Subject: Crawler for the floors of full tanks

We inspect fire-water and raw-water tanks, some of them brackish. Draining one puts it out of use for days. We want a tethered, wheeled crawler that drives on the floor of the full tank, sucks up the sediment ahead of it and shows us the plates. We need 12 a year for our crews.

It goes in on one rope through a roof manway of 600 mm and works under up to 20 m of water (IP68). Our tripod limits it to 90 kg, and its lifting points must bear twice its weight. The floors are level, with lap joints up to 10 mm high. It must turn on the spot and cover at least 8 m a minute.

Our surface equipment stays as it is: 48 V DC at 340 W continuous, with short peaks above that; a 12 mm tether with RS-485 and video; and a console with a latching stop button. The stop button or a lost link must cut every drive. The sediment pump stands outside the tank and pulls 0.5 bar through a hose of 45 mm bore.

The crawler carries a floodlight, a camera that looks ahead and to both sides, our 50 mm scanning sonar above everything else, and two positioning beacons of 64 mm diameter and 1.5 kg each. The beacons go in lying down and are raised from the surface. We want to leak-test the drive and electronics housings before each dive without opening them.

A small machine and welding shop with two fitters will build it. There is no money for moulds or dies. Please aim for 30,000 euros each, without sonar and beacons.

**Design reasoning**

## What the tank asks for

- Depth: 20 m of water is 0.2 MPa on every housing.
- Grip: at 90 kg (883 N) and a friction of 0.6, one side's tyres skid at 0.6 × 883/2 × 0.125 m = 33 N m. No turn on the spot can ask for more.
- Hoisting: twice the weight on one eye.
- Laps: 10 mm under the suction mouth.
- Suction: 0.5 bar on the whole hood if its mouth is blocked.

## Getting through the manway

Four wheels of 250 mm, 406 mm over the treads, have a diagonal of √(406² + 250²) = 477 mm. The folded posts reach 354 mm above the floor and stay inside that circle. Without the sonar's mast, this leaves 123 mm for the crawler's lean on the rope.

| Choice | Taken | Rejected, and why |
|---|---|---|
| Steering | Skid steer | Steered wheels need more sealed joints |
| Motors | One a side, chain to the rear wheel | Four motors double the gearheads and drives, against the price aim |
| Motor position | Lengthwise, through a bevel pair | Across: 144 mm of gearmotor plus a 28 mm shaft is 172 mm; the cases stand 160 mm apart |
| Case material | Aluminium | Two stainless cases add about 18 kg (3.4 l × 5.3 kg/l) and use up the 90 kg |

The rear axles end inside their cases, so the electronics tube lies between them, behind the motors.

## Turning the wheels

An 81:1 planetary head and a 15:45 bevel pair give 243:1. At 3,000 rpm the wheels turn at 12.3 rpm, or 9.7 m a minute. A 100 W motor gives 0.32 N m, so 77 N m before losses. The rated 40 N m a side needs an efficiency of only 52 % and exceeds the 33 N m of grip.

The peak is 65 N m a side:

- Gearhead: 65/3 = 22 N m, which it must be bought for. The pinion runs in two 6004 bearings of its own, so the gearhead gives torque only.
- Chain: 65 N m / 28.5 mm = 2.3 kN, about an eighth of an 08B chain's strength.
- Wheel hexagon, 17 mm: 65,000/(0.188 × 17³) = 70 MPa.
- Bearings: with half of 90 kg on one wheel, 31 mm outside the outer 6205 and with 50 mm between bearings, the outer one carries 441 × 81/50 = 714 N. A sideways skid adds 265 × 125/50 = 662 N. Chain and bevel gear bring the peak to about 3 kN there and about 4 kN on the inner one, against a static rating of 7.8 kN.

There is no brake. The gearing and drives hold the crawler on a level floor.

## Keeping 20 m of water out

Each axle has two pressure-rated lip seals behind a V-ring that stops silt. The most stressed covers at 0.2 MPa are:

- side cover, 8 mm over an 84 mm chain room: 0.75 × 0.2 × (84/8)² = 17 MPa;
- lamp glass, 5 mm over 92 mm: 1.24 × 0.2 × (46/5)² = 21 MPa.

Chain room, gear housing and motor tube of a side share their air through drilled passages. One plug therefore tests them all, and one leak sensor lies at the foot of the gear housing. The electronics tube has its own plug.

## A hood that must not collapse

The hood is 390 mm wide, of 2 mm sheet. As a strip held at its edges, its mouth would see 0.05 × 386²/(2 × 2²) = 930 MPa, far past yield. Two vanes 134 mm apart bring this to 112 MPa.

The hood hangs on two hinged arms. Its weight holds their tails up against two nuts, which set the lip 15 mm above the floor. A rubber-lipped blade behind the front axle wipes the floor and folds over laps. The pipe is 45 × 2 mm to fit the hose, so its 41 mm bore is the smallest flow area. The mouth, 12 mm high inside, keeps larger lumps out.

## Raising the beacons

A beacon 167 mm up its post needs 1.5 × 9.81 × 0.167 = 2.5 N m when level; post and clamps add about 1.4. The drive is rated at 6.5 N m. A 56-tooth worm wheel turns the post at 120/56 = 2.1 rpm. The worm's lead angle of 4.8° holds it without a brake if friction exceeds about 0.08.

A struck post must not break the teeth, so the wheel is a ring clamped between two faces: 6 × 183 N × 2 × 0.15 × 24 mm = 7.9 N m before it slips, or 10.5 N m if it is dry and friction rises to 0.2. The angle sensor reads the post's side of this clutch, so a slip loses nothing.

The sonar stands on a fixed mast held by two screws. A third folding drive would cost more.

## Materials and processes for twelve a year

| Pieces | Material | Process and what it asks |
|---|---|---|
| Side cases | 6061 | Milled from plate, both bearing seats in one set-up |
| Covers, deck, cross members, hood and post lugs | 6061 | Laser-cut flat, then drilled; covers also bored and grooved |
| Housings, tubes, lids, carriers | 6061 | Turned; gear housing milled |
| Axles, hubs | 316 | Turned; seal tracks ground and chromed |
| Sprockets | 42CrMo4 | Turned, teeth milled, hardened |
| Worms; wheels and clutch hubs | 316; bronze | Turned; teeth hobbed |
| Hood, posts, lamp bracket | 316 | Laser-cut, bent, TIG-welded |
| Lamp body | A356 | Sand-cast for its ribs: a pattern, no die |
| Pod ends, lamp driver's can | Acetal | Turned |
| Pod window | Acrylic | Turned, polished |
| Boards | FR4; the lamp's has an aluminium core, as 1.6 mm of FR4 would keep an LED about 50 K hotter for each watt of heat that it sheds through 1 cm² | Etched, populated |

Wheels, gearmotors, bevel gears, chains, bearings, seals, servo drives, connectors and camera are bought. Zinc anodes protect the aluminium beside so much stainless steel; bare countersinks connect them to the frame. In fresh water zinc gives little current; whether magnesium is needed there has to be worked out.

## Cables and stopping

The tether passes two clamps before its plug, so its pull never reaches the socket. All the electronics tube's sockets sit in its rear lid, which also carries the tray with board and servo drives. Wiring is done on the bench and slides in as one. The stop loop feeds the servo drives' enable inputs and a relay, and so cuts all five drives without the controller. The controller opens the same relay when the link is lost for 0.5 s.

## Building and servicing

1. Build each side: axles, chain, cover, then the drive unit.
2. Join the sides with the cross members, the rear one with its anodes on; add the blade.
3. Equip the deck, hang the electronics tube under it, screw it down and plug in from behind.
4. Fit mast, hood, lamp and camera pod, then hoses and wheels.
5. Vacuum-test through the plugs.

The rear lid comes out aft with the tube in place. The chain can be tightened only with its case open, so this is done when the seals are changed.

## Check against the brief

The model doesn't yet have the changes called for here: it still has the sonar on its fixed mast, the hood's lip at 15 mm and the camera pod on its shorter arms without a guard, and it shows no second line for lowering.

| Target | Verdict |
|---|---|
| 600 mm manway | Met without the sonar: 477 mm. Missed with it: the mast needs about 650 mm, so before release the sonar must move to an extension of the rear post, which folds. Whether that post's drive can lift it too, and how long a beacon may then be, has to be worked out |
| 20 m, IP68 | Stresses met: side cover 17 of 240 MPa, toughened glass 21 of 120; seals to be tested |
| 90 kg | Met by estimate: 72 kg, perhaps 78, or 81 with both beacons; to be weighed |
| Twice the weight | Front eye met: 340 kg along its shank, against at most 180. Rear eye not shown: with beacons 2 × 81 kg is 162 kg by estimate, and it is rated at 170 kg across its shank. That is enough up to 85 kg, not for the full 90; if the crawler weighs more than 85, this must become an M16 eye |
| In on one rope | Met through the manway, missed at the floor: one rope alone sets the crawler down on its hood, so a second line, through the front eye as drawn, is needed to set it down on its wheels. Can the buyer's crews handle that second line? |
| 10 mm laps | Met for one lap: 5 mm left under the lip. With the rear wheels still 10 mm up, the lip sinks 10 × 276/432 = 6.4 mm and would catch a second lap, so the nuts must set it 2 mm higher. A step above 15 mm stops the hood, which has no runners |
| 8 m a minute | Met: 9.7 |
| Turn on the spot | Torque met: 40 against 33 N m; the turn itself, with scrubbing tyres and a dragging hose, to be tested |
| 48 V, 340 W | Met while driving: drives 250 W, lamp 26 W, sensors 9 W. Both posts add 55 W and leave nothing for converter losses, so they are raised at a standstill |
| Stop and lost link | Met by circuit, if the buyer's tether has two spare cores for the stop loop: to be asked, then tested |
| 0.5 bar suction | Met at the mouth: 112 MPa, under the 200 or so at which 316 yields. Not shown above the vanes: the sheet is 237 mm wide there, and a strip of it would see 350 MPa. A plate calculation must settle whether the vanes need lengthening; then the upper hood is to be tested |
| Camera to both sides | Left met. Missed on the right beyond about 60°, where the lamp stands in the way: before release the pod needs longer arms, which carry its window ahead of the lamp, and a guard, as it would then meet the floor before the hood when the rope lifts the tail. The arms' length, and the shadows of pod and guard in the beam, have to be worked out |
| Beacons | Fit met: U-bolts 64 mm inside. Raising met: 3.9 of 6.5 N m, for the rear one without the sonar. The rear one lies flat; the front one folds only to 15° above level, and only after the rear one is down; the buyer must say whether that is flat enough |
| Sonar on top | Met over the posts on the present mast: its head lies at 548 to 560 mm, and they end at 490. A beacon must end below the head, and the hose rises behind it, hiding a narrow sector: can the crews work with that? |
| Tether and hose | Met: clamps for a 12 mm tether, pipe ends for a 45 mm hose |
| Leak test | Met for drives and electronics; the lamp has no test port |
| 30,000 euros | Not costed: parts and shop hours must be priced before release. Two drive motors, flat laser-cut plates and bought wheels serve it |

In water the tyres lose grip to buoyancy, so grip, not torque, limits how much hose the crawler can drag. This needs a test in a tank.

design.py (build123d, millimetres) builds the pieces and their assembly, and ends with product, the parts list, where each made piece names the folder of its shop programs. Its other words: bodies: what moves as one, the first standing still; joins: how the copies of a body hold; joints: a tree, each at 0 in the pose drawn; stops: copies that meet at the end of a range; couples: gears, screws, belts and cables; rolls: how it runs on the floor; cables: drawn only; order: each copy with the way it comes from, and how far; show: about six seconds of the product at work; along: threaded on before the wire is fixed; yearly: how many are made in a year; spec: the ratings, loads, sizes and flows of such a product; drives: what moves each axis; tools: tool points with their payload. Part 1 of 5:

FILE: design.py
"""Submersible tank-floor crawler. It faces -y; its left side is +x."""
from math import acos, asin, atan, cos, degrees, hypot, pi, radians, sin, sqrt, tan

from build123d import *


# ---------------------------------------------------------------- threads, seals and keys
PITCH = {3: 0.5, 4: 0.7, 5: 0.8, 6: 1, 8: 1.25, 10: 1.5, 12: 1.5, 16: 1.5}  # M12 and M16 are fine threads
CLEAR = {3: 3.4, 4: 4.5, 5: 5.5, 6: 6.6, 8: 9, 12: 13}
SUNK = {3: 6.72, 4: 8.96, 5: 11.2, 6: 13.44, 8: 17.92}  # ISO 10642 heads
SLIP = 0.05  # clearance of a spigot, off the shaft
LEAD = 0.5  # lead-in chamfer
CORD, RADIAL_GROOVE_W, RADIAL_GLAND = 2.5, 3.15, 2
FACE_GROOVE_W, FACE_GLAND = 3.3, 1.9
KEYS = {25: (8, 7, 4), 12: (4, 4, 2.5)}  # DIN 6885 by shaft: width, height, depth in the shaft
KEY_PLAY = 0.3
DOWEL_D, DOWEL_L, DOWEL_SLIP_D = 5, 14, 5.03
NYLON_T, SHIM_T = 1.6, 1

# ---------------------------------------------------------------- running gear; stations are distances from the middle plane
WHEEL_D, TREAD_W, TREAD_T, TREAD_R = 250, 65, 12, 3
AXLE_Z = WHEEL_D / 2
CHAIN_PITCH, ROLLER_D, CHAIN_INNER, CHAIN_OUTER, LINK_H = 12.7, 8.51, 7.75, 14.2, 11.8  # ISO 606 08B-1
WHEELBASE = 34 * CHAIN_PITCH
AXLE_Y = WHEELBASE / 2
CASE_X, CASE_T, COVER_T = 80, 46, 8
COVER_X = CASE_X + CASE_T
SIDE_X = COVER_X + COVER_T
BEARING_BORE, BEARING_D, BEARING_W, RING_D = 25, 52, 15, 33.6  # 6205
BEARING_LIP, BEARING_SPAN = 2, 50
INNER_BEARING_X = CASE_X + BEARING_LIP
OUTER_BEARING_X = INNER_BEARING_X + BEARING_SPAN
SPROCKET_X, SHOULDER_X = INNER_BEARING_X + BEARING_W, OUTER_BEARING_X + BEARING_W
SEAL_BORE, SEAL_D, SEAL_W = 30, 42, 7  # DIN 3760
SEAL_WEB_D, BEARING_FLOAT = 33, 0.3  # the water presses the seals onto a web
HUB_X, HUB_FLANGE_T, HUB_L, HUB_D, PILOT_D = 165, 7, 15, 100, 38
HUB_HEX, HEX_CORNERS_D = 17, 19.2  # the hexagon that drives the hub
WEB_X = HUB_X + HUB_L
WHEEL_X = 138
STUD_R, STUD_ANGLE, CAP_SCREW_R, CAP_SCREW_ANGLE = 41, -24, 14, 60
CAP_D, CAP_T, CAP_SEAT, CAP_POCKET_D, CAP_HOLE_D = 50, 9, 5.5, 7.5, 4.3
HUB_WASHER_D, HUB_WASHER_T, END_WASHER_T, END_GAP = 20, 4, 5, 0.5
RIM_D, RIM_LIP_D, RIM_DRAFT, PAD_D, PAD_H, DISH_R, RIM_R = WHEEL_D - 2 * TREAD_T, 210, 10, 116, 1, 4, 2
PAD_Z = (HUB_X + HUB_FLANGE_T - WHEEL_X, WEB_X - WHEEL_X)
TEETH, SPROCKET_D, SPROCKET_HUB_D, TOOTH_W, CHAIN_Z = 14, 62, 40, 7.2, 15
SPROCKET_L = OUTER_BEARING_X - SPROCKET_X
PITCH_R = CHAIN_PITCH / 2 / sin(pi / TEETH)
NOSE_D, NOSE_L = 33.5, 1.5  # bears on a bearing's inner ring only
SPROCKET_KEY_L, CROWN_KEY_L, PINION_KEY_L = 25, 20, 20
CARRIER_D, CARRIER_FLANGE_T, CARRIER_SPIGOT_D, CARRIER_SPIGOT_L, CARRIER_NOSE_D, CARRIER_L = 96, 14, 62, 6, 56, 30
CARRIER_SCREW_R, CARRIER_RING = 36, 86
V_RING_W, V_RING_BODY, V_RING_H, V_RING_STRETCH, V_RING_PRESS = 7, 5.5, 5, 1.6, 0.8  # VA-55 as fitted, 9 wide when free; keeps the silt from the lip seals, which are packed in grease

# ---------------------------------------------------------------- side cases and deck
CASE_L, CASE_BELOW, CASE_ABOVE, CASE_CORNER = 570, 60, 62, 24
CASE_WALL, CHAIN_ROOM_R, LIP_D = BEARING_LIP + BEARING_W, 42, 46
DRAIN_D, DRAIN_R = 8, 37.5  # the chain room breathes and drains into the gear housing
CASE_PORT_X, PLUG_SEAT_D, PLUG_SEAT = 103, 17, 4.5  # each side's test and drain plug lies sunk in its underside
CASE_CORD, CASE_GROOVE_R, CASE_GROOVE_W, CASE_GLAND = 3, 46.5, 4, 2.3
COVER_SCREWS = [(i * 95, j * 54) for i in range(-2, 3) for j in (-1, 1)] + [(i * 273, j * 22) for i in (-1, 1) for j in (-1, 1)]
COVER_DOWELS, DOWEL_SLOT_TRAVEL = [(-274, 0), (274, 0)], 1  # the first dowel places the cover; the second, in a slot, only clocks it
RELIEF_AT, RELIEF_L, RELIEF_H, RELIEF_DEPTH, RELIEF_R = (59, 10), 106, 64, 11, 10  # lightening pockets
CROSS_Y, CROSS_W, CROSS_T, CROSS_LAP, CROSS_SCREW_X, CROSS_SCREW_Y, NOTCH_R = 52, 50, 10, 22, 89.5, 13, 6
NOTCH_W = CROSS_W + 2 * NOTCH_R
CASE_BOTTOM, DECK_UNDER, DECK_T = AXLE_Z - CASE_BELOW, AXLE_Z + CASE_ABOVE, 10
DECK_Z = DECK_UNDER + DECK_T
DECK_FRONT, DECK_REAR, TAIL_Y, TAIL_RIGHT, TAIL_LEFT, DECK_R = -290, 285, 432, -110, 95, 6
DECK_SCREW_X, DECK_SCREW_Y = 115, (-240, -135, -30, 30, 135, 240)
SLOT_AT, TETHER_SLOT_AT, SLOT_W, SLOT_L, GROMMET_T = (-18, -150), (-15, 326), 46, 40, 1.5
WINDOW_Y, WINDOW_W, WINDOW_L, CLIP_BAY_W, CLIP_BAY_L = -45, 56, 280, 66, 50  # lets the suction pipe, its clip and its hose dip as the hood lifts
SPARE_HOLES = {12: [(-57, -133), (-57, -152), (-57, -171), (-100, -215), (-100, -262), (100, -215), (100, -262)], 6.6: [(-48, -90), (-48, -16)]}
SHOE_Y, SHOE_L, SHOE_T, SHOE_LIP, SHOE_H, SHOE_TOP, SHOE_SCREW, SHOE_TRAVEL, SHOE_CROWN = 138, 50, 6, 7, 24, 17, (14, 9.5), 24, 4.5
SHOE_PLATE_W, SHOE_PLATE_T = 15, 4  # spreads the screws' 6 kN to 11 MPa on the acetal
SCRAPER_W, SCRAPER_T, SCRAPER_FLANGE, SCRAPER_LEG, SCRAPER_ANGLE, SCRAPER_Y, SCRAPER_SCREW_X = 180, 3, 58, 50, 62, -112, (-60, 0, 60)
SCRAPER_SCREW_Y = -66
# A rubber lip runs from the blade down to the floor, folds over laps, and is let down on its slots as it wears; lengths run down the blade
SCRAPER_LIP_T, SCRAPER_LIP_SPAN, SCRAPER_LIP_WEAR, SCRAPER_LIP_SQUEEZE = 4, (18, 69.5), 10, 0.5
SCRAPER_BAR_W, SCRAPER_BAR_T, SCRAPER_BAR_AT, SCRAPER_BOLT_X = 20, 3, 36, (-75, -25, 25, 75)
ANODE_X, ANODE_D, ANODE_T = 35, 44, 10
# Bare countersinks and threads join the anodes to the side cases and the deck, and a lead joins the deck to the electronics housing
BOND_AT, TERMINAL_D, TERMINAL_T, TERMINAL_L, TERMINAL_BARREL = (12, 45), 12, 0.8, 18, (4.5, 8)

# ---------------------------------------------------------------- wheel drive
BEVEL_M, PINION_TEETH, CROWN_TEETH, BEVEL_FACE, BACKLASH = 2, 15, 45, 14, 0.15
MOTOR_X = 42
CROWN_FACE, CROWN_BACK, CROWN_HUB_D = 13, INNER_BEARING_X - MOTOR_X, 42  # from the apex
PINION_SHOULDER, PINION_HUB_D, PINION_SOCKET, PINION_HOUSING_T, PINION_LIP_D = 48, 25, 26, 30, 37
PINION_SHANK_D, PINION_BEARING_D, PINION_BEARING_W, PINION_RING_D, PINION_SPAN = 20, 42, 12, 27, 20  # two 6004
CIRCLIP_GROOVE_D, CIRCLIP_GROOVE_W, CIRCLIP_D, CIRCLIP_T = 19, 1.3, 24.2, 1.2  # DIN 471
POT_D, POT_BORE, POT_L, POT_FLOOR, POT_REAR, POT_FILLET = 108, 96, 76, 6, 62, 10
FLANGE_W, FLANGE_R, FLANGE_T, FLANGE_SCREW, POT_DOWEL, POT_RING = 112, 13, 10, 43, (50, 31), 100
AXLE_CAP_ROOM_D, AXLE_CAP_ROOM = 44, 5
SQUARE_W, SQUARE_D, ROD_AT, ROD_L, ROD_IN = 75, 96, 29, 230, 10
ADAPTER_SPIGOT_D, ADAPTER_SPIGOT_L, ADAPTER_T, ADAPTER_BORE, ADAPTER_POCKET_D, COLLAR_L = 62, 9, 8, 26, 9.5, 10
PASSAGE_D, PASSAGE_R, COLLAR_BORE = 4.5, 25, 55  # four passages lead past the pinion's bearings and round the gearhead into the motor can
CAN_D, CAN_WALL, CAN_SEAT_D, CAN_L, CAN_CAP_T, CAN_PORT = 70, 5, 62, 165, 10, 18
GEARHEAD_D, GEARHEAD_L, MOTOR_L, ENCODER_D, ENCODER_L = 52, 76, 56, 40, 12
GEARHEAD_PILOT_D, GEARHEAD_PILOT_L, GEARHEAD_SCREW_R, GEARHEAD_SHAFT_D, GEARHEAD_SHAFT_L = 32, 3, 20, 12, 28
GEARHEAD_FACE = POT_REAR + PINION_HOUSING_T + ADAPTER_T  # from the apex
PINION_BACK = GEARHEAD_FACE - GEARHEAD_PILOT_L - 1
PENETRATOR_L, LEAK_SENSOR, LEAK_SENSOR_BELOW = 18, (10, 20, 3), 41  # the sensor lies at the foot of the gear housing, the lowest place of a side

# ---------------------------------------------------------------- electronics housing
TUBE_D, TUBE_WALL, TUBE_L, TUBE_Y, TUBE_Z = 110, 7, 194, 90, 122  # low enough for its rear lid to pass under the deck's nuts
TUBE_SEAT_D, TUBE_MOUTH_D, TUBE_MOUTH, TUBE_RAMP = 98, 101, 10, 4  # the screw holes lie in the mouth, which is wider than the free O-ring
LID_T, LID_SPIGOT, LID_SCREW, LID_RING, LID_ROOM_D, PRY_D, PRY_W = 10, 24, 5, -19, 86, 104, 3
LID_ROOM_FLOOR = -10  # the front lid is solid as far as this, so that its screw holes are blind
PORT_R, PORT_PITCH, TETHER_PORT, TEST_PORT = 39, 43, (0, 36), (0, 5)
PORT_NAMES = ("sonar", "left drive", "front post", "pod", "lamp", "right drive", "rear post")
LID_PORTS = [(PORT_R * sin(radians(i * PORT_PITCH)), -PORT_R * cos(radians(i * PORT_PITCH))) for i in range(-3, 4)]
LID_SCREW_ANGLES = [270 + i * PORT_PITCH for i in (-2.5, -0.5, 0.5, 2.5)]  # between the sockets; a lid fits one way only
SADDLE_Y, SADDLE_T, SADDLE_BAND, SADDLE_TOP, SADDLE_D, SADDLE_X, SADDLE_W, SADDLE_EAR = (140, 240), 12, 5, 28, 108, 63.5, 138, 24
CRADLE_W, CRADLE_SCREW_X = 44, 14  # leaves a way of 28 on each side, between tube, deck and saddle screw, for the cables with their plugs
# Two clamps take the tether's pull; they squeeze it through a rubber sleeve, and their halves never meet
TETHER_D, SLEEVE_D, SLEEVE_COLLAR, SLEEVE_TAIL = 12, 18, 4, 50
GRIP_X, GRIP_Y, GRIP_D, GRIP_GAP, GRIP_W, GRIP_T, GRIP_BLOCK_H, GRIP_CAP_H, GRIP_SCREW_X = 2, (395, 416), 17, 2, 38, 15, 26, 15, 13.5
TRAY_W, TRAY_L, TRAY_T, TRAY_DROP, TRAY_NECK, TRAY_TAB_W, TRAY_TAB_L, TRAY_SCREW = 82, 156, 2, 4, 20, 32, 18, (10, 11)
BOARD_W, BOARD_L, BOARD_T, BOARD_R, BOARD_Y, STANDOFF_D, STANDOFF_L = 80, 136, 1.6, 3, -88, 4.2, 8
BOARD_HOLES = [(i * 35, j * 63) for i in (-1, 1) for j in (-1, 0, 1)]
SERVO_W, SERVO_L, SERVO_H, SERVO_X, SERVO_Y, SERVO_SCREW = 31, 70, 16, 17, -88, 28
BOARD_PLUGS = {"tether": (-14, 59), "data": (12, 60), "left drive": (-12, -42), "right drive": (12, -42), "sonar": (-22, -61), "pod": (0, -61), "lamp": (22, -61),
               "rear post": (34, -42), "front post": (-34, -42), "leak": (30, -16)}
PORT_HEX, PORT_HEX_H, PORT_NECK_D, PORT_NECK_H, PLUG_D, PLUG_L = 19, 6, 16, 12, 22, 38  # micro circular underwater connectors of 8 contacts
TETHER_FLANGE_W, TETHER_FLANGE_T, TETHER_SCREW, TETHER_NECK_D, TETHER_NECK_H, TETHER_PLUG_D, TETHER_PLUG_Z = 30, 5, 11, 22, 16, 30, 9  # of 12 contacts

# ---------------------------------------------------------------- suction hood, in its own frame: y up its back, z toward its front
LIP_Y, LIP_GAP, HOOD_SLOPE, SHEET = -492, 15, 50, 2
HOOD_L, MOUTH_W, MOUTH_H, THROAT, BAND, SIDE_BAND = 310, 390, 16, 64, 51, 53
VANE_X, VANE_SPAN, VANE_GAP = 67, (8, 170), 0.2
K_FACTOR, WELD_GAP = 0.38, 0.1
FRONT_ANGLE = degrees(atan((THROAT - MOUTH_H) / (HOOD_L - BAND)))
SIDE_ANGLE = degrees(atan((MOUTH_W - THROAT) / 2 / (HOOD_L - SIDE_BAND)))
HINGE_Y, HINGE_Z, HOOD_ARM_X, HOOD_ARM_T, HOOD_ARM_SEAM, HOOD_ARM_TAIL, HOOD_ARM_BELOW = -255, 222, 64, 6, (150, 300), 75, 15
TAB_W, TAB_L, TAB_T, TAB_Z, TAB_SLOT, JACK_Y, JACK_L, JACK_IN = 24, 28, 6, 234, (16, 10), -195, 75, 9.5
LIFT_STOP_Z, HOSE_GRIP = 222, 0.3
JACK_X = HOOD_ARM_X + HOOD_ARM_T + TAB_W / 2
PIVOT_D, BUSH_D, BUSH_L, BUSH_FLANGE_D, BUSH_FLANGE_T, END_FLOAT = 8, 10, 10, 15, 1, 0.2
LUG_W, LUG_ABOVE, LUG_CORNER, LUG_FOOT, HOOD_LUG_T, POST_LUG_T = 32, 12, 7, 9, 10, 8
HOOD_LUG_X = HOOD_ARM_X + HOOD_ARM_T + END_GAP + BUSH_FLANGE_T
PIPE_D, PIPE_WALL, PIPE_BEND_R, PIPE_RISE, PIPE_IN, PIPE_OUT = 45, 2, 68, 28, 12, 43
PIPE_X, PIPE_KNEE_Y, PIPE_END_Y, PIPE_HOLE = 50, -150, -92, (50.6, 45.1)
HOSE_D, HOSE_LAP, CUFF_L, REAR_CUFF_Y, REAR_CUFF_L, CLIP_W, CLIP_TAIL = 51, 30, 45, 175, 125, 10, 16
HOSE_Z = DECK_Z + HOSE_D / 2
OUTLET_Z, OUTLET_Y, OUTLET_L, OUTLET_CLAMP_Y, TAIL_HOSE_Y, TAIL_HOSE_L = 252, 180, 205, (338, 366), 322, 100  # the pipe lines the rear cuff
OUTLET_LUG_Y, OUTLET_LUG_W, OUTLET_LUG_T, OUTLET_LUG_FOOT = 311, 62, 8, 18
REST_W, REST_T, REST_DEPTH, U_WIRE = 76, 12, 10, 6
HOSE_U_R = (HOSE_D + U_WIRE) / 2
EYE_AT, EYE_M, EYE_D, EYE_WIRE, EYE_H = (-34, 415), 12, 30, 12, 27  # DIN 580: 170 kg across the shank, in the ring's plane
FRONT_EYE_AT = (38, -272)  # a doubled line through a second eye holds the crawler level as it is set down, and is then drawn out
SHACKLE_WIRE, SHACKLE_W, SHACKLE_L, SHACKLE_DROOP = 8, 16, 36, 40
ROPE_D, THIMBLE_W, THIMBLE_L, THIMBLE_T = 4, 18, 28, 1  # 7 x 19 stainless rope of 9 kN; the thimble passes over the shackle's eyes
FERRULE_AT, FERRULE_L, FERRULE_WALL = (79, 97), 14, 2.5

# ---------------------------------------------------------------- lamp and camera pod
PLATE_W, PLATE_H, PLATE_T, PLATE_R, PLATE_AT = 222, 78, 5, 5, 173  # up the hood's front, from the lip band
PLATE_SCREWS = [(-87, -29), (87, -29), (-30, 27), (30, 27)]
WELD_NUT_FLATS, WELD_NUT_H, WELD_NUT_PILOT_D, WELD_NUT_PILOT_L = 11, 5, 8, 0.9  # DIN 929 M6
ARM_W, ARM_T, ARM_RISE, LAMP_ARM_L, LAMP_ARM_AT, POD_ARM_L, POD_ARM_AT = 38, 5, 3, 89, 3, 48, -1
TILT, TILT_STOP_R, TILT_STOP_D, TILT_STOP_L, TILT_GROOVE_W, TILT_GROOVE_DEPTH = 30, 13, 6, 10, 7, 4
FRICTION_D, TILT_SPRING = 18, (6.2, 12.5, 0.8)  # a disc spring presses each pivot with 600 N: its bore, outside and fitted height
LAMP_X, LAMP_TILT, LAMP_FLAT = -39, 4, 55
LAMP_D, LAMP_FRONT, LAMP_REAR, BEZEL_Z, BEZEL_OPENING, BEZEL_THREAD = 120, 33, -58, 20, 85, 112
LAMP_BOSS_D, LAMP_RING_D, LAMP_RING_Z, RIB_END, CONE_D, RIB_D, RIBS, RIB_W, RIB_FILLET = 86, LAMP_D, 14, -48, (92, 102), (100, 119), 20, (4, 6.5), 2
LAMP_PAD_W, DRIVER_PAD_W = (26, 30), (42, 47)
PIVOT_BOSS_Z, PIVOT_BOSS_W, PIVOT_BOSS_STOCK = -20, (23, 25), (1.7, 2.7)  # under the arms
GLASS_D, GLASS_T, GLASS_Z, GASKET_BORE, GASKET_T, GASKET_SQUEEZE = 100, 5, 25, 92, 2, 0.45
LAMP_SEAM, SEAM_W, SEAM_DEPTH = -51, 0.9, 0.8
LAMP_ROOM_D, LAMP_FLOOR, HEAT_PLATE_D, HEAT_PLATE_T, HEAT_PLATE_Z, LED_SCREW_R = (73, 76), -51, 90, 3, 6, 41
LENS_D, LENS_H, LED_INNER_R, LED_OUTER_R, LEAD_HOLE_D = 19, 13, 12, 31.5, 6
LEDS = [(r * cos(radians(a)), r * sin(radians(a))) for r, angles in ((LED_OUTER_R, range(-50, 231, 40)), (LED_INNER_R, (210, 90, 330))) for a in angles]
LEAD_HOLE = (0, -LED_OUTER_R)
LED_PADS = [(i * 6.5, -LED_OUTER_R) for i in (1, -1)]  # plus, minus
DRIVER_AT, DRIVER_SEAT, DRIVER_CAN_D, DRIVER_CAN_L, DRIVER_BORE, DRIVER_THREAD, DRIVER_CAP_T, DRIVER_PORT = -34, 48, 36, 66, 22, 30, 4, 46
POD_X, POD_TILT, WINDOW_D, WINDOW_BORE, WINDOW_Z, POD_SPIGOT = 66, 13, 56, 48, (-29, 22), 8
POD_BASE_D, POD_BOTTOM, POD_SEAM, POD_FLANGE_D, POD_FLANGE_T, POD_D, POD_SHOULDER, POD_NECK_D, POD_TOP = 68, -62, -45, 70, 8, 58, 84, 32, 96
POD_FLARE, POD_SHOULDER_R, POD_RING_T, POD_RING_SCREW_R, POD_BORE, POD_FLAT = 14, 7, 1, 31.5, 32, 30
# One strut behind the window ties head and base and carries the pivot, out of the camera's sweep; places are aft of the pod's axis, and up it
POD_HINGE, POD_RANGE, POD_STUD_L = (46, -4), [-20, 62], 50
STRUT_T, STRUT_BOSS_D, STRUT_BACK, STRUT_TOP, STRUT_HEEL, STRUT_LOW = 15, 30, 38, 43, (50, -50), -60
STRUT_SCREWS, STRUT_FOOT_SCREWS = (27, 37), (-35, -45)
PAN_PLATE_D, PAN_PLATE_T, PAN_SCREW_R, PAN_MOTOR_D, PAN_MOTOR_L, PAN_MOTOR_SCREW_R, PAN_LEAD_R = 47, 3, 19, 24, 50, 8.5, 14
PAN_Z = WINDOW_Z[1] - POD_SPIGOT
CAMERA_W, CAMERA_Z = 30, (-24, 2)
PAN_SHAFT_D, PAN_SHAFT_L, PAN_FLAT = 4, 11.5, 1.5
CAMERA_HUB_D, CAMERA_HUB_L, CAMERA_FLANGE_D, CAMERA_FLANGE_T, CAMERA_SCREW_R, CAMERA_SET_Z = 10, 8, 28, 2, 9.5, 4.5
PAN, PAN_STOP_R, PAN_PIN_D, PAN_PIN_L, PAN_STOP_L = 120, 11.5, 2, 6, 8  # a pin in the hub runs between two in the pan plate

# ---------------------------------------------------------------- folding posts and sonar mast
POSTS = [(1, -48, 1), (-66, 178, -1)]  # x, y, and the way along y in which the motor lies
POST_W, POST_T, POST_L, CLAMP_AT, BAR_L, BAR_W, BAR_T, U_R, U_LEG, U_TAIL = 48, 8, 238, (105, 229), 94, 24, 6, 35, 38, 22
WORM_M, WORM_D, WHEEL_TEETH, WORM_L, WORM_Z, WORM_PLANE = 1, 12, 56, 24, 215, -14
WORM_ANGLE = degrees(atan(WORM_M / WORM_D))
WORM_LEAD = pi * WORM_M / cos(radians(WORM_ANGLE))
WORM_WHEEL_D = WHEEL_TEETH * WORM_LEAD / pi
WORM_CENTRES = round((WORM_WHEEL_D + WORM_D) / 2, 1)
POST_Z = WORM_Z + WORM_CENTRES
WORM_WHEEL_W, WORM_BOSS_D, WORM_SCREW_R, WORM_SCREWS, POST_PIVOT_L = 10, 14, 18, 6, 50
# The worm wheel is held between a hub and a plate. The plate is screwed home on six sleeve nuts, whose length sets six stacks of disc springs,
# sunk in the hub's back, to 183 N each: it slips at 8 N m wet and 10.5 dry, and still at 6.7 after 0.4 of wear
CLUTCH_BORE, CLUTCH_D, CLUTCH_T, CLUTCH_WEAR, CLUTCH_SPRING, CLUTCH_POCKET_D = 44, 52, 2, 1, (5.2, 10, 4.4), 10.5
SLEEVE_NUT_D, SLEEVE_NUT_L, SLEEVE_NUT_HEAD, SLEEVE_NUT_THREAD, SLEEVE_NUT_HOLE_D, CLUTCH_WASHER = 5, 16, (9, 2), 10, 5.1, (3.2, 9, 0.8)
# A sensor stands up through the deck and reads a ring magnet on the hub, so it gives the post's angle whether the clutch has slipped or not
MAGNET_D, MAGNET_W, SENSOR_PLANE, SENSOR_D, SENSOR_L, SENSOR_HOLE_D, SENSOR_HEAD_W, SENSOR_HEAD_T, SENSOR_SCREW = 58, 5, -2, 8, 32, 8.2, 12, 5, 16
POST_RANGES = ([-30, 75], [0, 90])
POST_STOP_R, POST_STOP_AT, POST_GROOVE_W, POST_GROOVE_DEPTH = 11.5, -55, 6, 5  # a pin in the post runs in an arc of its inner lug
POST_LUG_FOOT = (46, 15)
INNER_LUG = POST_T + NYLON_T + END_FLOAT
OUTER_LUG = INNER_LUG + 2 * POST_LUG_T - POST_PIVOT_L
WORM_BODY_D, BLOCK_AT, BLOCK_W, BLOCK_T, BLOCK_ABOVE, BLOCK_FOOT = 9.4, 27, 20, 10, 11, 5.5
COUPLING_AT, COUPLING_D, COUPLING_L, COUPLING_HUB, SHAFT_FLAT = 56, 19, 22, 7.5, 3.5
BRACKET_AT, BRACKET_W, BRACKET_T, BRACKET_FOOT, POST_MOTOR_D, POST_MOTOR_L, POST_MOTOR_PILOT, POST_MOTOR_SCREW_R = 80, 34, 8, 11, 32, 100, 14, 13
MAST_X, MAST_Y, MAST_T, MAST_BASE_W, MAST_TOP_W, MAST_LEAN, MAST_H = 106, 185, 8, 55, 24, 13, 318
FOOT_W, FOOT_L, FOOT_T, FOOT_SCREW = 30, 88, 8, 36
SONAR_Y, SONAR_D, SONAR_Z, SONAR_L, SONAR_CAP_L = 140, 50, 494, 54, 12
SONAR_ARM_T, SONAR_RING_D, SONAR_ARM_L, SONAR_SLIT, SONAR_TAIL_W, SONAR_EAR_W, SONAR_EAR_L, SONAR_SCREW_Y, MAST_SCREW = 15, 58, 88, 6, 8, 6, 44, 37, 6
HANK_X, HANK_Y, HANK_TURNS, HANK_PITCH, HANK_SCREW, TIE_HEAD_T = (85, 125), (10, 105), 4, 6, 9, 2
SONAR_X, SONAR_ARM_Z = MAST_X - SONAR_SLIT / 2 - SONAR_TAIL_W, DECK_Z + FOOT_T + MAST_H - SONAR_ARM_T


# ---------------------------------------------------------------- frames
def frame(origin, x, z):
    return Plane(origin, x_dir=x, z_dir=z).location


def ring_of(radius, count, start=0):
    return [(radius * cos(radians(start + 360 * i / count)), radius * sin(radians(start + 360 * i / count))) for i in range(count)]


def corners_of(x, y):
    return [(i * x, j * y) for i in (-1, 1) for j in (-1, 1)]


def upright(x, y, z):
    """Sketch x runs aft, sketch y up, and the thickness to the robot's left."""
    return frame((x, y, z), (0, 1, 0), (1, 0, 0))


FLIP = Rot(180, 0, 0)
SIDES = [frame((0, 0, AXLE_Z), (0, s, 0), (s, 0, 0)) for s in (-1, 1)]  # right, left; z points outward
AXLES = [frame((0, y, AXLE_Z), (0, 1, 0), (s, 0, 0)) for y in (-AXLE_Y, AXLE_Y) for s in (-1, 1)]
DRIVEN, IDLE = AXLES[:2], AXLES[2:]
PINION_HOUSINGS = [a * frame((POT_REAR, 0, MOTOR_X), (0, 0, 1), (1, 0, 0)) for a in DRIVEN]  # z points aft
MOTORS = [h * Pos(0, 0, PINION_HOUSING_T) for h in PINION_HOUSINGS]
CAN_ENDS = [m * Pos(0, 0, ADAPTER_T + CAN_L) for m in MOTORS]
TUBE = frame((0, TUBE_Y, TUBE_Z), (-1, 0, 0), (0, 1, 0))
FRONT_LID, REAR_LID = TUBE * Rot(0, 180, 0), TUBE * Pos(0, 0, TUBE_L)
TETHER_GRIPS = [frame((GRIP_X, y, DECK_Z + GRIP_BLOCK_H), (1, 0, 0), (0, 1, 0)) for y in GRIP_Y]  # z aft, y down
TRAY = Pos(0, TUBE_Y + TUBE_L - LID_SPIGOT, TUBE_Z - TRAY_DROP)
BOARD = TRAY * Pos(0, BOARD_Y, STANDOFF_L) * Rot(0, 0, 180)
HOOD = Pos(0, LIP_Y, LIP_GAP) * Rot(HOOD_SLOPE, 0, 0)
PLATE = HOOD * Pos(0, BAND, MOUTH_H) * Rot(FRONT_ANGLE, 0, 0) * Pos(0, PLATE_AT, 0)
HINGES = [frame((0, HINGE_Y, HINGE_Z), (0, s, 0), (s, 0, 0)) for s in (-1, 1)]
ARM_ROOTS = [(PLATE * Pos(0, at, PLATE_T)).position for at in (LAMP_ARM_AT, POD_ARM_AT)]
LAMP_PIVOT, POD_PIVOT = [p + Vector(x, -length * cos(radians(ARM_RISE)), length * sin(radians(ARM_RISE)))
                         for p, x, length in zip(ARM_ROOTS, (LAMP_X, POD_X), (LAMP_ARM_L, POD_ARM_L))]
ARMS = [upright(p.X + x, p.Y, p.Z) * Rot(0, 0, -ARM_RISE) for p, half in ((LAMP_PIVOT, LAMP_FLAT), (POD_PIVOT, STRUT_T / 2)) for x in (-half - NYLON_T - ARM_T, half + NYLON_T)]
LAMP = Pos(LAMP_PIVOT) * Rot(90 + LAMP_TILT, 0, 0)  # z along the beam
DRIVER = LAMP * Pos(0, DRIVER_SEAT, DRIVER_AT) * Rot(-90, 0, 0)  # z up the can, y aft
POD = Pos(POD_PIVOT) * Rot(POD_TILT, 0, 0) * Pos(0, -POD_HINGE[0], -POD_HINGE[1])
STRUT = POD * upright(-STRUT_T / 2, 0, 0)
POST_FRAMES = [upright(x, y, POST_Z) for x, y, _ in POSTS]
POST_SENSORS = [Pos(x + SENSOR_PLANE, y, DECK_UNDER) for x, y, _ in POSTS]
WORMS = [frame((x + WORM_PLANE, y, WORM_Z), (0, 0, 1), (0, way, 0)) for x, y, way in POSTS]
POST_LUGS = [p * Pos(0, 0, z) for p in POST_FRAMES for z in (OUTER_LUG - POST_LUG_T, INNER_LUG)]
HOOD_LUGS = [h * Pos(0, 0, HOOD_LUG_X) for h in HINGES]
BLOCKS = [w * Rot(0, 0, -90) * Rot(0, turn, 0) * Pos(0, 0, BLOCK_AT) for w in WORMS for turn in (0, 180)]
BRACKETS = [w * Rot(0, 0, -90) * Pos(0, 0, BRACKET_AT) for w in WORMS]
BARS = [p * Pos(0, at, 0) for p in POST_FRAMES for at in CLAMP_AT]
MAST_FOOT = Pos(MAST_X + MAST_T / 2, MAST_Y, DECK_Z)
SONAR_ARM = Pos(SONAR_X, SONAR_Y, SONAR_ARM_Z)
HANK_TIES = [Pos(x, sum(HANK_Y) / 2, DECK_Z) * Rot(0, 0, turn) for x, turn in zip(HANK_X, (0, 180))]
MAST_SCREWS_Y = [MAST_Y + MAST_LEAN + j * MAST_SCREW for j in (-1, 1)]
RESTS = [frame((PIPE_X, y, OUTLET_Z), (1, 0, 0), (0, -1, 0)) for y in OUTLET_CLAMP_Y]
OUTLET_LUG_AT = frame((PIPE_X, OUTLET_LUG_Y + OUTLET_LUG_T / 2, OUTLET_Z), (1, 0, 0), (0, -1, 0))
SHACKLE = Pos(EYE_AT[0], EYE_AT[1] + (EYE_D - SHACKLE_WIRE) / 2 - END_FLOAT, DECK_Z + EYE_H) * Rot(-SHACKLE_DROOP, 0, 0)


def feet(places, half, thickness):
    """Where the two screws of each upright plate come through the deck."""
    return [tuple((p * Pos(i * half, 0, thickness / 2)).position)[:2] for p in places for i in (-1, 1)]


LUG_FEET = feet(HOOD_LUGS, LUG_FOOT, HOOD_LUG_T) + feet(POST_LUGS, LUG_FOOT, POST_LUG_T) + feet([OUTLET_LUG_AT], OUTLET_LUG_FOOT, OUTLET_LUG_T)
BLOCK_FEET = feet(BLOCKS, BLOCK_FOOT, BLOCK_T) + feet(BRACKETS, BRACKET_FOOT, BRACKET_T)
DECK_SCREWS = [(s * DECK_SCREW_X, y) for s in (-1, 1) for y in DECK_SCREW_Y]
SADDLE_SCREWS = [(s * SADDLE_X, y) for y in SADDLE_Y for s in (-1, 1)]
CRADLE_SCREWS = [(s * CRADLE_SCREW_X, y) for y in SADDLE_Y for s in (-1, 1)]
SENSOR_HOLES, SENSOR_SCREWS = [[(x + SENSOR_PLANE, y - ahead) for x, y, _ in POSTS] for ahead in (0, SENSOR_SCREW)]
EYES = [EYE_AT, FRONT_EYE_AT]
GRIP_SCREWS = [(GRIP_X + s * GRIP_SCREW_X, y) for y in GRIP_Y for s in (-1, 1)]
FOOT_SCREWS = [(MAST_X + MAST_T / 2, MAST_Y + j * FOOT_SCREW) for j in (-1, 1)]
TIE_SCREWS = [tuple((tie * Pos(HANK_SCREW, 0)).position)[:2] for tie in HANK_TIES]
JACKS = [(s * JACK_X, JACK_Y) for s in (-1, 1)]
REST_LEGS = [(PIPE_X + i * HOSE_U_R, y) for y in OUTLET_CLAMP_Y for i in (-1, 1)]


# ---------------------------------------------------------------- features that many pieces share
class Radius(float):
    """Rounds a corner of a turned outline, in place of a chamfer."""


def broken(corners):
    """A turned outline of corners (diameter, z) or (diameter, z, chamfer), with its chamfers drawn."""
    points = []
    for before, here, after in zip([corners[-1], *corners[:-1]], corners, [*corners[1:], corners[0]]):
        if len(here) == 2 or isinstance(here[2], Radius):
            points.append(here[:2])
            continue
        for other in (before, after):
            part = here[2] / hypot((other[0] - here[0]) / 2, other[1] - here[1])
            points.append((here[0] + (other[0] - here[0]) * part, here[1] + (other[1] - here[1]) * part))
    return points


def half_section(corners):
    face = Face(Wire.make_polygon([(d / 2, 0, z) for d, z in broken(corners)]))
    for d, z, radius in [corner for corner in corners if isinstance(corner[-1], Radius)]:
        face = face.fillet_2d(radius, [face.vertices().sort_by_distance((d / 2, 0, z))[0]])
    return face


def groove(d, root, z, width):
    """Four corners of a groove, met on the way up along z."""
    return [(d, z), (root, z), (root, z + width), (d, z + width)]


def ring_groove(bore, z):
    """The groove of a radial O-ring, on the spigot for that bore."""
    return groove(bore - SLIP, bore - 2 * RADIAL_GLAND, z - RADIAL_GROOVE_W / 2, RADIAL_GROOVE_W)


class RoundCut(BasePartObject):
    """A hole of the given outline, down from each current location."""

    def __init__(self, corners):
        super().__init__(Solid.revolve(half_section(corners), 360, Axis.Z), mode=Mode.SUBTRACT)


def drill_point(d, depth):
    return [(d, -depth), (0, -depth - d / 2 / tan(radians(59)))]


def tapped_hole(m, depth, drilled=None):
    core = round(m - PITCH[m], 1)
    return [(0, 0), (m, 0), (m, -depth), (core, -depth), *drill_point(core, drilled or depth + 2 * PITCH[m])]


def blind_hole(d, depth):
    return [(0, 0), (d, 0), *drill_point(d, depth)]


def plain_hole(d, depth):
    return [(0, 0), (d, 0), (d, -depth), (0, -depth)]


def sunk_hole(m, depth):
    return [(0, 0), (SUNK[m], 0), (CLEAR[m], (CLEAR[m] - SUNK[m]) / 2), (CLEAR[m], -depth), (0, -depth)]


def seat(d, depth):
    """A bored seat with a lead-in."""
    return [(0, 0), (d + 2 * LEAD, 0), (d, -LEAD), (d, -depth), (0, -depth)]


def on_top(points, z):
    return Locations(*[Pos(x, y, z) for x, y in points])


def from_below(points, z=0):
    return Locations(*[Pos(x, y, z) * FLIP for x, y in points])


def hexagon(across, z=0):
    return Face(Wire.make_polygon([(x, y, z) for x, y in ring_of(across / sqrt(3), 6)]))


def keyway_reach(shaft):
    _, height, depth = KEYS[shaft]
    return shaft / 2 - depth + height + KEY_PLAY


def hub_keyway(shaft):
    return Pos(keyway_reach(shaft) / 2, 0) * Face.make_rect(keyway_reach(shaft), KEYS[shaft][0])


def key_seat(shaft, z):
    """The floor of a keyway on the +x side of a shaft; its x runs along the shaft."""
    return Plane((shaft / 2 - KEYS[shaft][2], 0, z), x_dir=(0, 0, 1), z_dir=(1, 0, 0))


def allowance(angle, t):
    """Flat length of a bend whose inside radius is the sheet's thickness."""
    return radians(abs(angle)) * t * (1 + K_FACTOR)


class FoldedSheet(BasePartObject):
    """A blank with one bend along x, which starts at y = start; a positive angle folds it up."""

    def __init__(self, blank, t, start, angle):
        flat, end, far = Solid.extrude(blank, (0, 0, t)), start + allowance(angle, t), 1000
        hinge = Axis((0, start, 2 * t if angle > 0 else -t), (1 if angle > 0 else -1, 0, 0))
        base = flat.cut(Solid.make_box(2 * far, far, far, Plane((-far, start, -1))))
        leg = flat.cut(Solid.make_box(2 * far, far, far, Plane((-far, end - far, -1))))
        bend = Solid.revolve(base.faces().sort_by(Axis.Y)[-1], abs(angle), hinge)
        super().__init__(base.fuse(bend, leg.translate((0, start - end, 0)).rotate(hinge, abs(angle))))


def involute_tooth(module, teeth, backlash, root, tip):
    """One flank as (radius, half angle) from root to tip, at 20 degrees."""
    pitch_r = module * teeth / 2
    base_r = pitch_r * cos(radians(20))
    half = (pi * module / 2 - backlash) / 2 / pitch_r + tan(radians(20)) - radians(20)
    radii = [root + (tip - root) * i / 4 for i in range(5)]
    return [(r, half - tan(a) + a) for r in radii for a in [acos(min(base_r / r, 1))]]


def tooth_edges(one, other):
    return [Edge.make_spline(one), Edge.make_line(one[-1], other[-1]), Edge.make_spline(other[::-1])]


# ================================================================ wheels and axles
def dish(depth, lip_d=RIM_LIP_D):
    return lip_d - 2 * depth * tan(radians(RIM_DRAFT))


WEB_Z = (PAD_Z[0] + PAD_H, PAD_Z[1] - PAD_H)
WHEEL_CENTRE = [
    (PILOT_D, PAD_Z[0], LEAD), (PAD_D, PAD_Z[0]), (PAD_D + 2 * PAD_H, WEB_Z[0]), (dish(WEB_Z[0]), WEB_Z[0], Radius(DISH_R)), (RIM_LIP_D, 0, Radius(RIM_R)), (RIM_D, 0),
    (RIM_D, TREAD_W), (RIM_LIP_D, TREAD_W, Radius(RIM_R)), (dish(TREAD_W - WEB_Z[1]), WEB_Z[1], Radius(DISH_R)),
    (PAD_D + 6 * PAD_H, WEB_Z[1], Radius(DISH_R)), (PAD_D, PAD_Z[1], Radius(DISH_R)), (PILOT_D, PAD_Z[1])]


def make_wheel_centre():
    with BuildPart() as p:
        revolve(half_section(WHEEL_CENTRE), Axis.Z)
        with on_top(ring_of(STUD_R, 4, STUD_ANGLE), PAD_Z[1]):
            RoundCut(plain_hole(CLEAR[6], PAD_Z[1] - PAD_Z[0]))
    return p.part


def make_tread():
    with BuildPart() as p:
        revolve(half_section([(RIM_D, 0), (WHEEL_D, 0), (WHEEL_D, TREAD_W), (RIM_D, TREAD_W)]), Axis.Z)
        fillet(p.edges().filter_by(GeomType.CIRCLE).group_by(SortBy.RADIUS)[-1], TREAD_R)
    return p.part


HUB_BORE = HUB_HEX - 0.2  # before broaching
HUB = [(HUB_BORE, 0, 1.6), (HUB_D, 0, LEAD), (HUB_D, HUB_FLANGE_T, LEAD), (PILOT_D - SLIP, HUB_FLANGE_T), (PILOT_D - SLIP, HUB_L, LEAD), (HUB_BORE, HUB_L)]


def hub_hexagon(across, z=0):
    """Its flats face the hub cap's screws."""
    return Rot(0, 0, CAP_SCREW_ANGLE + 30) * hexagon(across, z)


def make_hub():
    with BuildPart() as p:
        revolve(half_section(HUB), Axis.Z)
        extrude(hub_hexagon(HUB_HEX), HUB_L, dir=(0, 0, 1), mode=Mode.SUBTRACT)
        with on_top(ring_of(STUD_R, 4, STUD_ANGLE), HUB_FLANGE_T):
            RoundCut(plain_hole(6, HUB_FLANGE_T))
        with on_top(ring_of(CAP_SCREW_R, 3, CAP_SCREW_ANGLE), HUB_L):
            RoundCut(tapped_hole(4, 8))
    return p.part


HUB_CAP = [(0, HUB_WASHER_T + END_FLOAT), (HUB_WASHER_D + 0.4, HUB_WASHER_T + END_FLOAT), (HUB_WASHER_D + 0.4, 0), (CAP_D, 0), (CAP_D, 2), (PILOT_D, CAP_T), (0, CAP_T)]


def make_hub_cap():
    with BuildPart() as p:
        revolve(half_section(HUB_CAP), Axis.Z)
        with on_top(ring_of(CAP_SCREW_R, 3, CAP_SCREW_ANGLE), CAP_T):
            RoundCut(plain_hole(CAP_POCKET_D, CAP_T - CAP_SEAT))
            RoundCut(plain_hole(CAP_HOLE_D, CAP_T))
    return p.part


def end_washer(d, t, m):
    return [(CLEAR[m], 0), (d, 0), (d, t, LEAD), (SUNK[m], t), (CLEAR[m], t - (SUNK[m] - CLEAR[m]) / 2)]


HUB_WASHER, AXLE_WASHER = end_washer(HUB_WASHER_D, HUB_WASHER_T, 5), end_washer(NOSE_D, END_WASHER_T, 8)


def turned(corners):
    with BuildPart() as p:
        revolve(half_section(corners), Axis.Z)
    return p.part


def make_hub_washer():
    return turned(HUB_WASHER)


def make_axle_washer():
    return turned(AXLE_WASHER)


# Axles have their origin at the shoulder that the outer bearing meets.
AXLE_TIP, SEAT_D = WEB_X - END_GAP - SHOULDER_X, BEARING_BORE + 0.01  # k6
IDLER_END, DRIVE_END = INNER_BEARING_X + END_GAP - SHOULDER_X, MOTOR_X + CROWN_FACE + END_GAP - SHOULDER_X
SPROCKET_KEY_Z = SPROCKET_X + SPROCKET_L / 2 - SHOULDER_X
CROWN_KEY_Z = MOTOR_X + (CROWN_FACE + CROWN_BACK) / 2 - SHOULDER_X
HEX_Z = HUB_X - SHOULDER_X


def axle_outline(end):
    return [(0, end), (SEAT_D, end, 1), *groove(SEAT_D, BEARING_BORE - 0.6, -2, 2)[:3], (SEAL_BORE, 0), (SEAL_BORE, HEX_Z, 1),
            (HEX_CORNERS_D, HEX_Z), (HEX_CORNERS_D, AXLE_TIP, 1.5), (0, AXLE_TIP)]


def axle_keyways(driven):
    """Shaft, middle and length of each keyway."""
    return [(BEARING_BORE, SPROCKET_KEY_Z, SPROCKET_KEY_L)] + [(BEARING_BORE, CROWN_KEY_Z, CROWN_KEY_L)] * driven


def keyway(shaft, z, length):
    with BuildSketch() as s:
        SlotOverall(length, KEYS[shaft][0])
    return key_seat(shaft, z).location * s.face()


def axle(end, driven):
    with BuildPart() as p:
        revolve(half_section(axle_outline(end)), Axis.Z)
        extrude([keyway(*k) for k in axle_keyways(driven)], SEAL_BORE / 2, dir=(1, 0, 0), mode=Mode.SUBTRACT)
        with BuildSketch(Plane.XY.offset(HEX_Z)):
            Circle(SEAL_BORE / 2)
            add(hub_hexagon(HUB_HEX - SLIP), mode=Mode.SUBTRACT)
        extrude(amount=HUB_L, mode=Mode.SUBTRACT)
        with on_top([(0, 0)], AXLE_TIP):
            RoundCut(tapped_hole(5, 13))
        with from_below([(0, 0)], end):
            RoundCut(tapped_hole(8, 17))
    return p.part


def make_drive_axle():
    return axle(DRIVE_END, True)


def make_idler_axle():
    return axle(IDLER_END, False)


SPROCKET_BORE = BEARING_BORE + 0.03
SPROCKET = [
    (SPROCKET_BORE, 0, LEAD), (NOSE_D, 0), (NOSE_D, NOSE_L), (SPROCKET_HUB_D, NOSE_L, LEAD), (SPROCKET_HUB_D, CHAIN_Z - TOOTH_W / 2), (SPROCKET_D, CHAIN_Z - TOOTH_W / 2, 1),
    (SPROCKET_D, CHAIN_Z + TOOTH_W / 2, 1), (SPROCKET_HUB_D, CHAIN_Z + TOOTH_W / 2), (SPROCKET_HUB_D, SPROCKET_L - NOSE_L, LEAD), (NOSE_D, SPROCKET_L - NOSE_L),
    (NOSE_D, SPROCKET_L), (SPROCKET_BORE, SPROCKET_L, LEAD)]


def tooth_gap():
    """The gap round one roller on the +x axis: its seat, and flanks struck from the next rollers."""
    seat_r, roller = ROLLER_D / 2 + 0.05, Vector(PITCH_R, 0)
    flanks = []
    for way in (-1, 1):
        centre = roller.rotate(Axis.Z, way * 360 / TEETH)
        reach = (roller - centre).normalized() * (CHAIN_PITCH - seat_r)
        flanks.append([centre + reach.rotate(Axis.Z, way * a) for a in (0, 18, 36)])
    low, high = flanks
    return Face(Wire([Edge.make_three_point_arc(*low[::-1]), Edge.make_three_point_arc(low[0], roller - Vector(seat_r, 0), high[0]),
                      Edge.make_three_point_arc(*high), Edge.make_line(high[-1], low[-1])]))


def make_sprocket():
    with BuildPart() as p:
        revolve(half_section(SPROCKET), Axis.Z)
        extrude([Rot(0, 0, 90 + 360 * i / TEETH) * tooth_gap() for i in range(TEETH)], SPROCKET_L, dir=(0, 0, 1), mode=Mode.SUBTRACT)
        extrude(hub_keyway(BEARING_BORE), SPROCKET_L, dir=(0, 0, 1), mode=Mode.SUBTRACT)
    return p.part


CARRIER_STEP = SHOULDER_X - SIDE_X + BEARING_FLOAT
SEAL_Z = [CARRIER_L - END_GAP - i * SEAL_W for i in (2, 1)]
CARRIER = [
    (BEARING_D, -CARRIER_SPIGOT_L, LEAD), (CARRIER_SPIGOT_D - SLIP, -CARRIER_SPIGOT_L, LEAD), (CARRIER_SPIGOT_D - SLIP, 0), (CARRIER_D, 0, LEAD), (CARRIER_D, CARRIER_FLANGE_T, 1),
    (CARRIER_NOSE_D, CARRIER_FLANGE_T), (CARRIER_NOSE_D, CARRIER_L, 1), (SEAL_D, CARRIER_L, LEAD), (SEAL_D, SEAL_Z[0]), (SEAL_WEB_D, SEAL_Z[0]),
    (SEAL_WEB_D, CARRIER_STEP + END_GAP), (LIP_D, CARRIER_STEP + END_GAP), (LIP_D, CARRIER_STEP), (BEARING_D, CARRIER_STEP)]

def make_bearing_carrier():
    with BuildPart() as p:
        revolve(half_section(CARRIER), Axis.Z)
        with from_below(ring_of(CARRIER_SCREW_R, 6)):
            RoundCut(tapped_hole(5, 9.5))
    return p.part


# ================================================================ chassis
AXLE_HOLES = [(-AXLE_Y, 0), (AXLE_Y, 0)]
FLANGE_SCREWS = corners_of(FLANGE_SCREW, FLANGE_SCREW)
POT_DOWELS = [(-POT_DOWEL[0], j * POT_DOWEL[1]) for j in (-1, 1)]
CARRIER_SCREWS = [(ax + x, y) for ax, _ in AXLE_HOLES for x, y in ring_of(CARRIER_SCREW_R, 6)]
CASE_DOWELS = corners_of(AXLE_Y + POT_DOWEL[0], POT_DOWEL[1])
DRAINS = [(ax, -DRAIN_R) for ax, _ in AXLE_HOLES]
CASE_PORT = Pos(0, -CASE_BELOW, CASE_PORT_X - CASE_X) * Rot(90, 0, 0)
SHOES = [(-SHOE_Y, 0), (SHOE_Y, 0)]
SHOE_SLOTS = [(i * SHOE_SCREW[0], SHOE_SCREW[1]) for i in (-1, 1)]
SHOE_SCREWS = [(at + x, y) for at, _ in SHOES for x, y in SHOE_SLOTS]


def case_outline():
    with BuildSketch() as s:
        with Locations((0, (CASE_ABOVE - CASE_BELOW) / 2)):
            Rectangle(CASE_L, CASE_ABOVE + CASE_BELOW)
        chamfer(s.vertices().group_by(Axis.Y)[0], CASE_CORNER)
        fillet(s.vertices(), 3)
    return s.face()


def stadium(radius):
    with BuildSketch() as s:
        SlotCenterToCenter(WHEELBASE, 2 * radius)
    return s.face()


def cord_groove():
    outer, inner = [stadium(CASE_GROOVE_R + i * CASE_GROOVE_W / 2).outer_wire() for i in (1, -1)]
    return Pos(0, 0, CASE_T) * Face(outer, [inner])


def case_reliefs():
    with BuildSketch() as s:
        with Locations(*[(i * RELIEF_AT[0], RELIEF_AT[1]) for i in (-1, 1)]):
            RectangleRounded(RELIEF_L, RELIEF_H, RELIEF_R)
    return s.faces()


def case_notches():
    with BuildSketch() as s:
        with Locations(*[(i * CROSS_Y, -CASE_BELOW) for i in (-1, 1)]):
            RectangleRounded(NOTCH_W, 2 * CROSS_T, NOTCH_R)
    return s.faces()


def face_groove(ring):
    """The groove for a face-sealing O-ring of that bore."""
    return [(ring + CORD + i * FACE_GROOVE_W, z) for i, z in ((-1, 0), (1, 0), (1, -FACE_GLAND), (-1, -FACE_GLAND))]


def make_side_case():
    with BuildPart() as p:
        extrude(case_outline(), CASE_T)
        # Chain room, cord groove and bearing seats
        extrude(Pos(0, 0, CASE_WALL) * stadium(CHAIN_ROOM_R), CASE_T, mode=Mode.SUBTRACT)
        extrude(cord_groove(), CASE_GLAND, dir=(0, 0, -1), mode=Mode.SUBTRACT)
        with on_top(AXLE_HOLES, CASE_WALL):
            RoundCut(seat(BEARING_D, BEARING_W))
            RoundCut(plain_hole(LIP_D, CASE_WALL))
        with on_top(DRAINS, CASE_WALL):
            RoundCut(plain_hole(DRAIN_D, CASE_WALL))
        with Locations(CASE_PORT):
            RoundCut(plain_hole(PLUG_SEAT_D, PLUG_SEAT))
            RoundCut(plain_hole(10, CASE_BELOW - CHAIN_ROOM_R))
        with on_top(SHOE_SCREWS, CASE_WALL):
            RoundCut(tapped_hole(5, 11.5))
        with on_top(COVER_SCREWS, CASE_T):
            RoundCut(tapped_hole(4, 9.5))
        with on_top(COVER_DOWELS, CASE_T):
            RoundCut(blind_hole(DOWEL_D, 11))
        # Inner face: either end takes the gear housing or the axle cap
        extrude(case_reliefs(), RELIEF_DEPTH, mode=Mode.SUBTRACT)
        extrude(case_notches(), CROSS_LAP, mode=Mode.SUBTRACT)
        with from_below([(ax + x, y) for ax, _ in AXLE_HOLES for x, y in FLANGE_SCREWS]):
            RoundCut(tapped_hole(6, 11.5))
        with from_below(CASE_DOWELS):
            RoundCut(blind_hole(DOWEL_D, 9))
        with Locations(*[Pos(y, CASE_ABOVE, DECK_SCREW_X - CASE_X) * Rot(-90, 0, 0) for y in DECK_SCREW_Y]):
            RoundCut(tapped_hole(5, 11.5))
        with Locations(*[Pos(i * CROSS_Y + j * CROSS_SCREW_Y, CROSS_T - CASE_BELOW, CROSS_SCREW_X - CASE_X) * Rot(90, 0, 0) for i, j in corners_of(1, 1)]):
            RoundCut(tapped_hole(8, 17))
    return p.part


def dowel_slot():
    with BuildSketch() as s:
        with Locations(COVER_DOWELS[1]):
            SlotCenterToCenter(DOWEL_SLOT_TRAVEL, DOWEL_SLIP_D)
    return s.face()


def make_side_cover():
    with BuildPart() as p:
        extrude(case_outline(), COVER_T)
        with on_top(AXLE_HOLES, COVER_T):
            RoundCut(seat(CARRIER_SPIGOT_D, COVER_T))
            RoundCut(face_groove(CARRIER_RING))
        with on_top(COVER_SCREWS, COVER_T):
            RoundCut(sunk_hole(4, COVER_T))
        with on_top(COVER_DOWELS[:1], COVER_T):
            RoundCut(plain_hole(DOWEL_SLIP_D, COVER_T))
        extrude(dowel_slot(), COVER_T, mode=Mode.SUBTRACT)
        with from_below(CARRIER_SCREWS):
            RoundCut(sunk_hole(5, COVER_T))
    return p.part


SHOE_FACE = -PITCH_R - LINK_H / 2


def shoe_outline():
    with BuildSketch() as s:
        with Locations((0, SHOE_FACE - SHOE_LIP)):
            RectangleRounded(SHOE_L, SHOE_TOP - SHOE_FACE + SHOE_LIP, 2, align=(Align.CENTER, Align.MIN))
    return s.face()


def shoe_lip():
    with BuildSketch() as s:
        with BuildLine():
            ThreePointArc((-SHOE_L / 2, SHOE_FACE - SHOE_CROWN), (0, SHOE_FACE), (SHOE_L / 2, SHOE_FACE - SHOE_CROWN))
            Polyline((SHOE_L / 2, SHOE_FACE - SHOE_CROWN), (SHOE_L / 2, SHOE_FACE - SHOE_LIP), (-SHOE_L / 2, SHOE_FACE - SHOE_LIP), (-SHOE_L / 2, SHOE_FACE - SHOE_CROWN))
        make_face()
        add(shoe_outline(), mode=Mode.INTERSECT)
    return s.face()


def shoe_slots():
    with BuildSketch() as s:
        with Locations(*[(x, y - SHOE_TRAVEL / 2) for x, y in SHOE_SLOTS]):
            SlotCenterToCenter(SHOE_TRAVEL, CLEAR[5], rotation=90)
    return s.faces()


def make_chain_shoe():  # one near each sprocket slides up on its slots and lifts the chain's lower run
    with BuildPart() as p:
        extrude(shoe_outline(), SHOE_T)
        extrude(shoe_lip(), SHOE_H, dir=(0, 0, 1))
        extrude(shoe_slots(), SHOE_T, mode=Mode.SUBTRACT)
    return p.part


def shoe_plate_blank():
    with BuildSketch() as s:
        with Locations((0, SHOE_SCREW[1])):
            RectangleRounded(SHOE_L, SHOE_PLATE_W, 2)
        with Locations(*SHOE_SLOTS):
            Circle(CLEAR[5] / 2, mode=Mode.SUBTRACT)
    return s.face()


def make_shoe_plate():
    return flat(shoe_plate_blank(), SHOE_PLATE_T)


def flange_outline():
    return plate(FLANGE_W, FLANGE_W, FLANGE_R)


def make_axle_cap():
    with BuildPart() as p:
        extrude(flange_outline(), -FLANGE_T)
        RoundCut(plain_hole(AXLE_CAP_ROOM_D, AXLE_CAP_ROOM))
        RoundCut(face_groove(POT_RING))
        with on_top(FLANGE_SCREWS, 0):
            RoundCut(plain_hole(CLEAR[6], FLANGE_T))
    return p.part


def pot_outline():
    with BuildSketch() as s:
        Circle(POT_D / 2)
        Rectangle(POT_REAR, SQUARE_W, align=(Align.MIN, Align.CENTER))
        fillet([v for v in s.vertices() if 0 < v.X < POT_REAR - 1], POT_FILLET)
    return s.face()


def pot_flange_outline():
    with BuildSketch() as s:
        with Locations((-FLANGE_W / 2, 0)):
            RectangleRounded(FLANGE_W / 2 + POT_REAR, FLANGE_W, FLANGE_R, align=(Align.MIN, Align.CENTER))
    return s.face()


POT_REAR_FACE = frame((POT_REAR, 0, MOTOR_X - CASE_X), (0, 0, 1), (1, 0, 0))
RODS = corners_of(ROD_AT, ROD_AT)
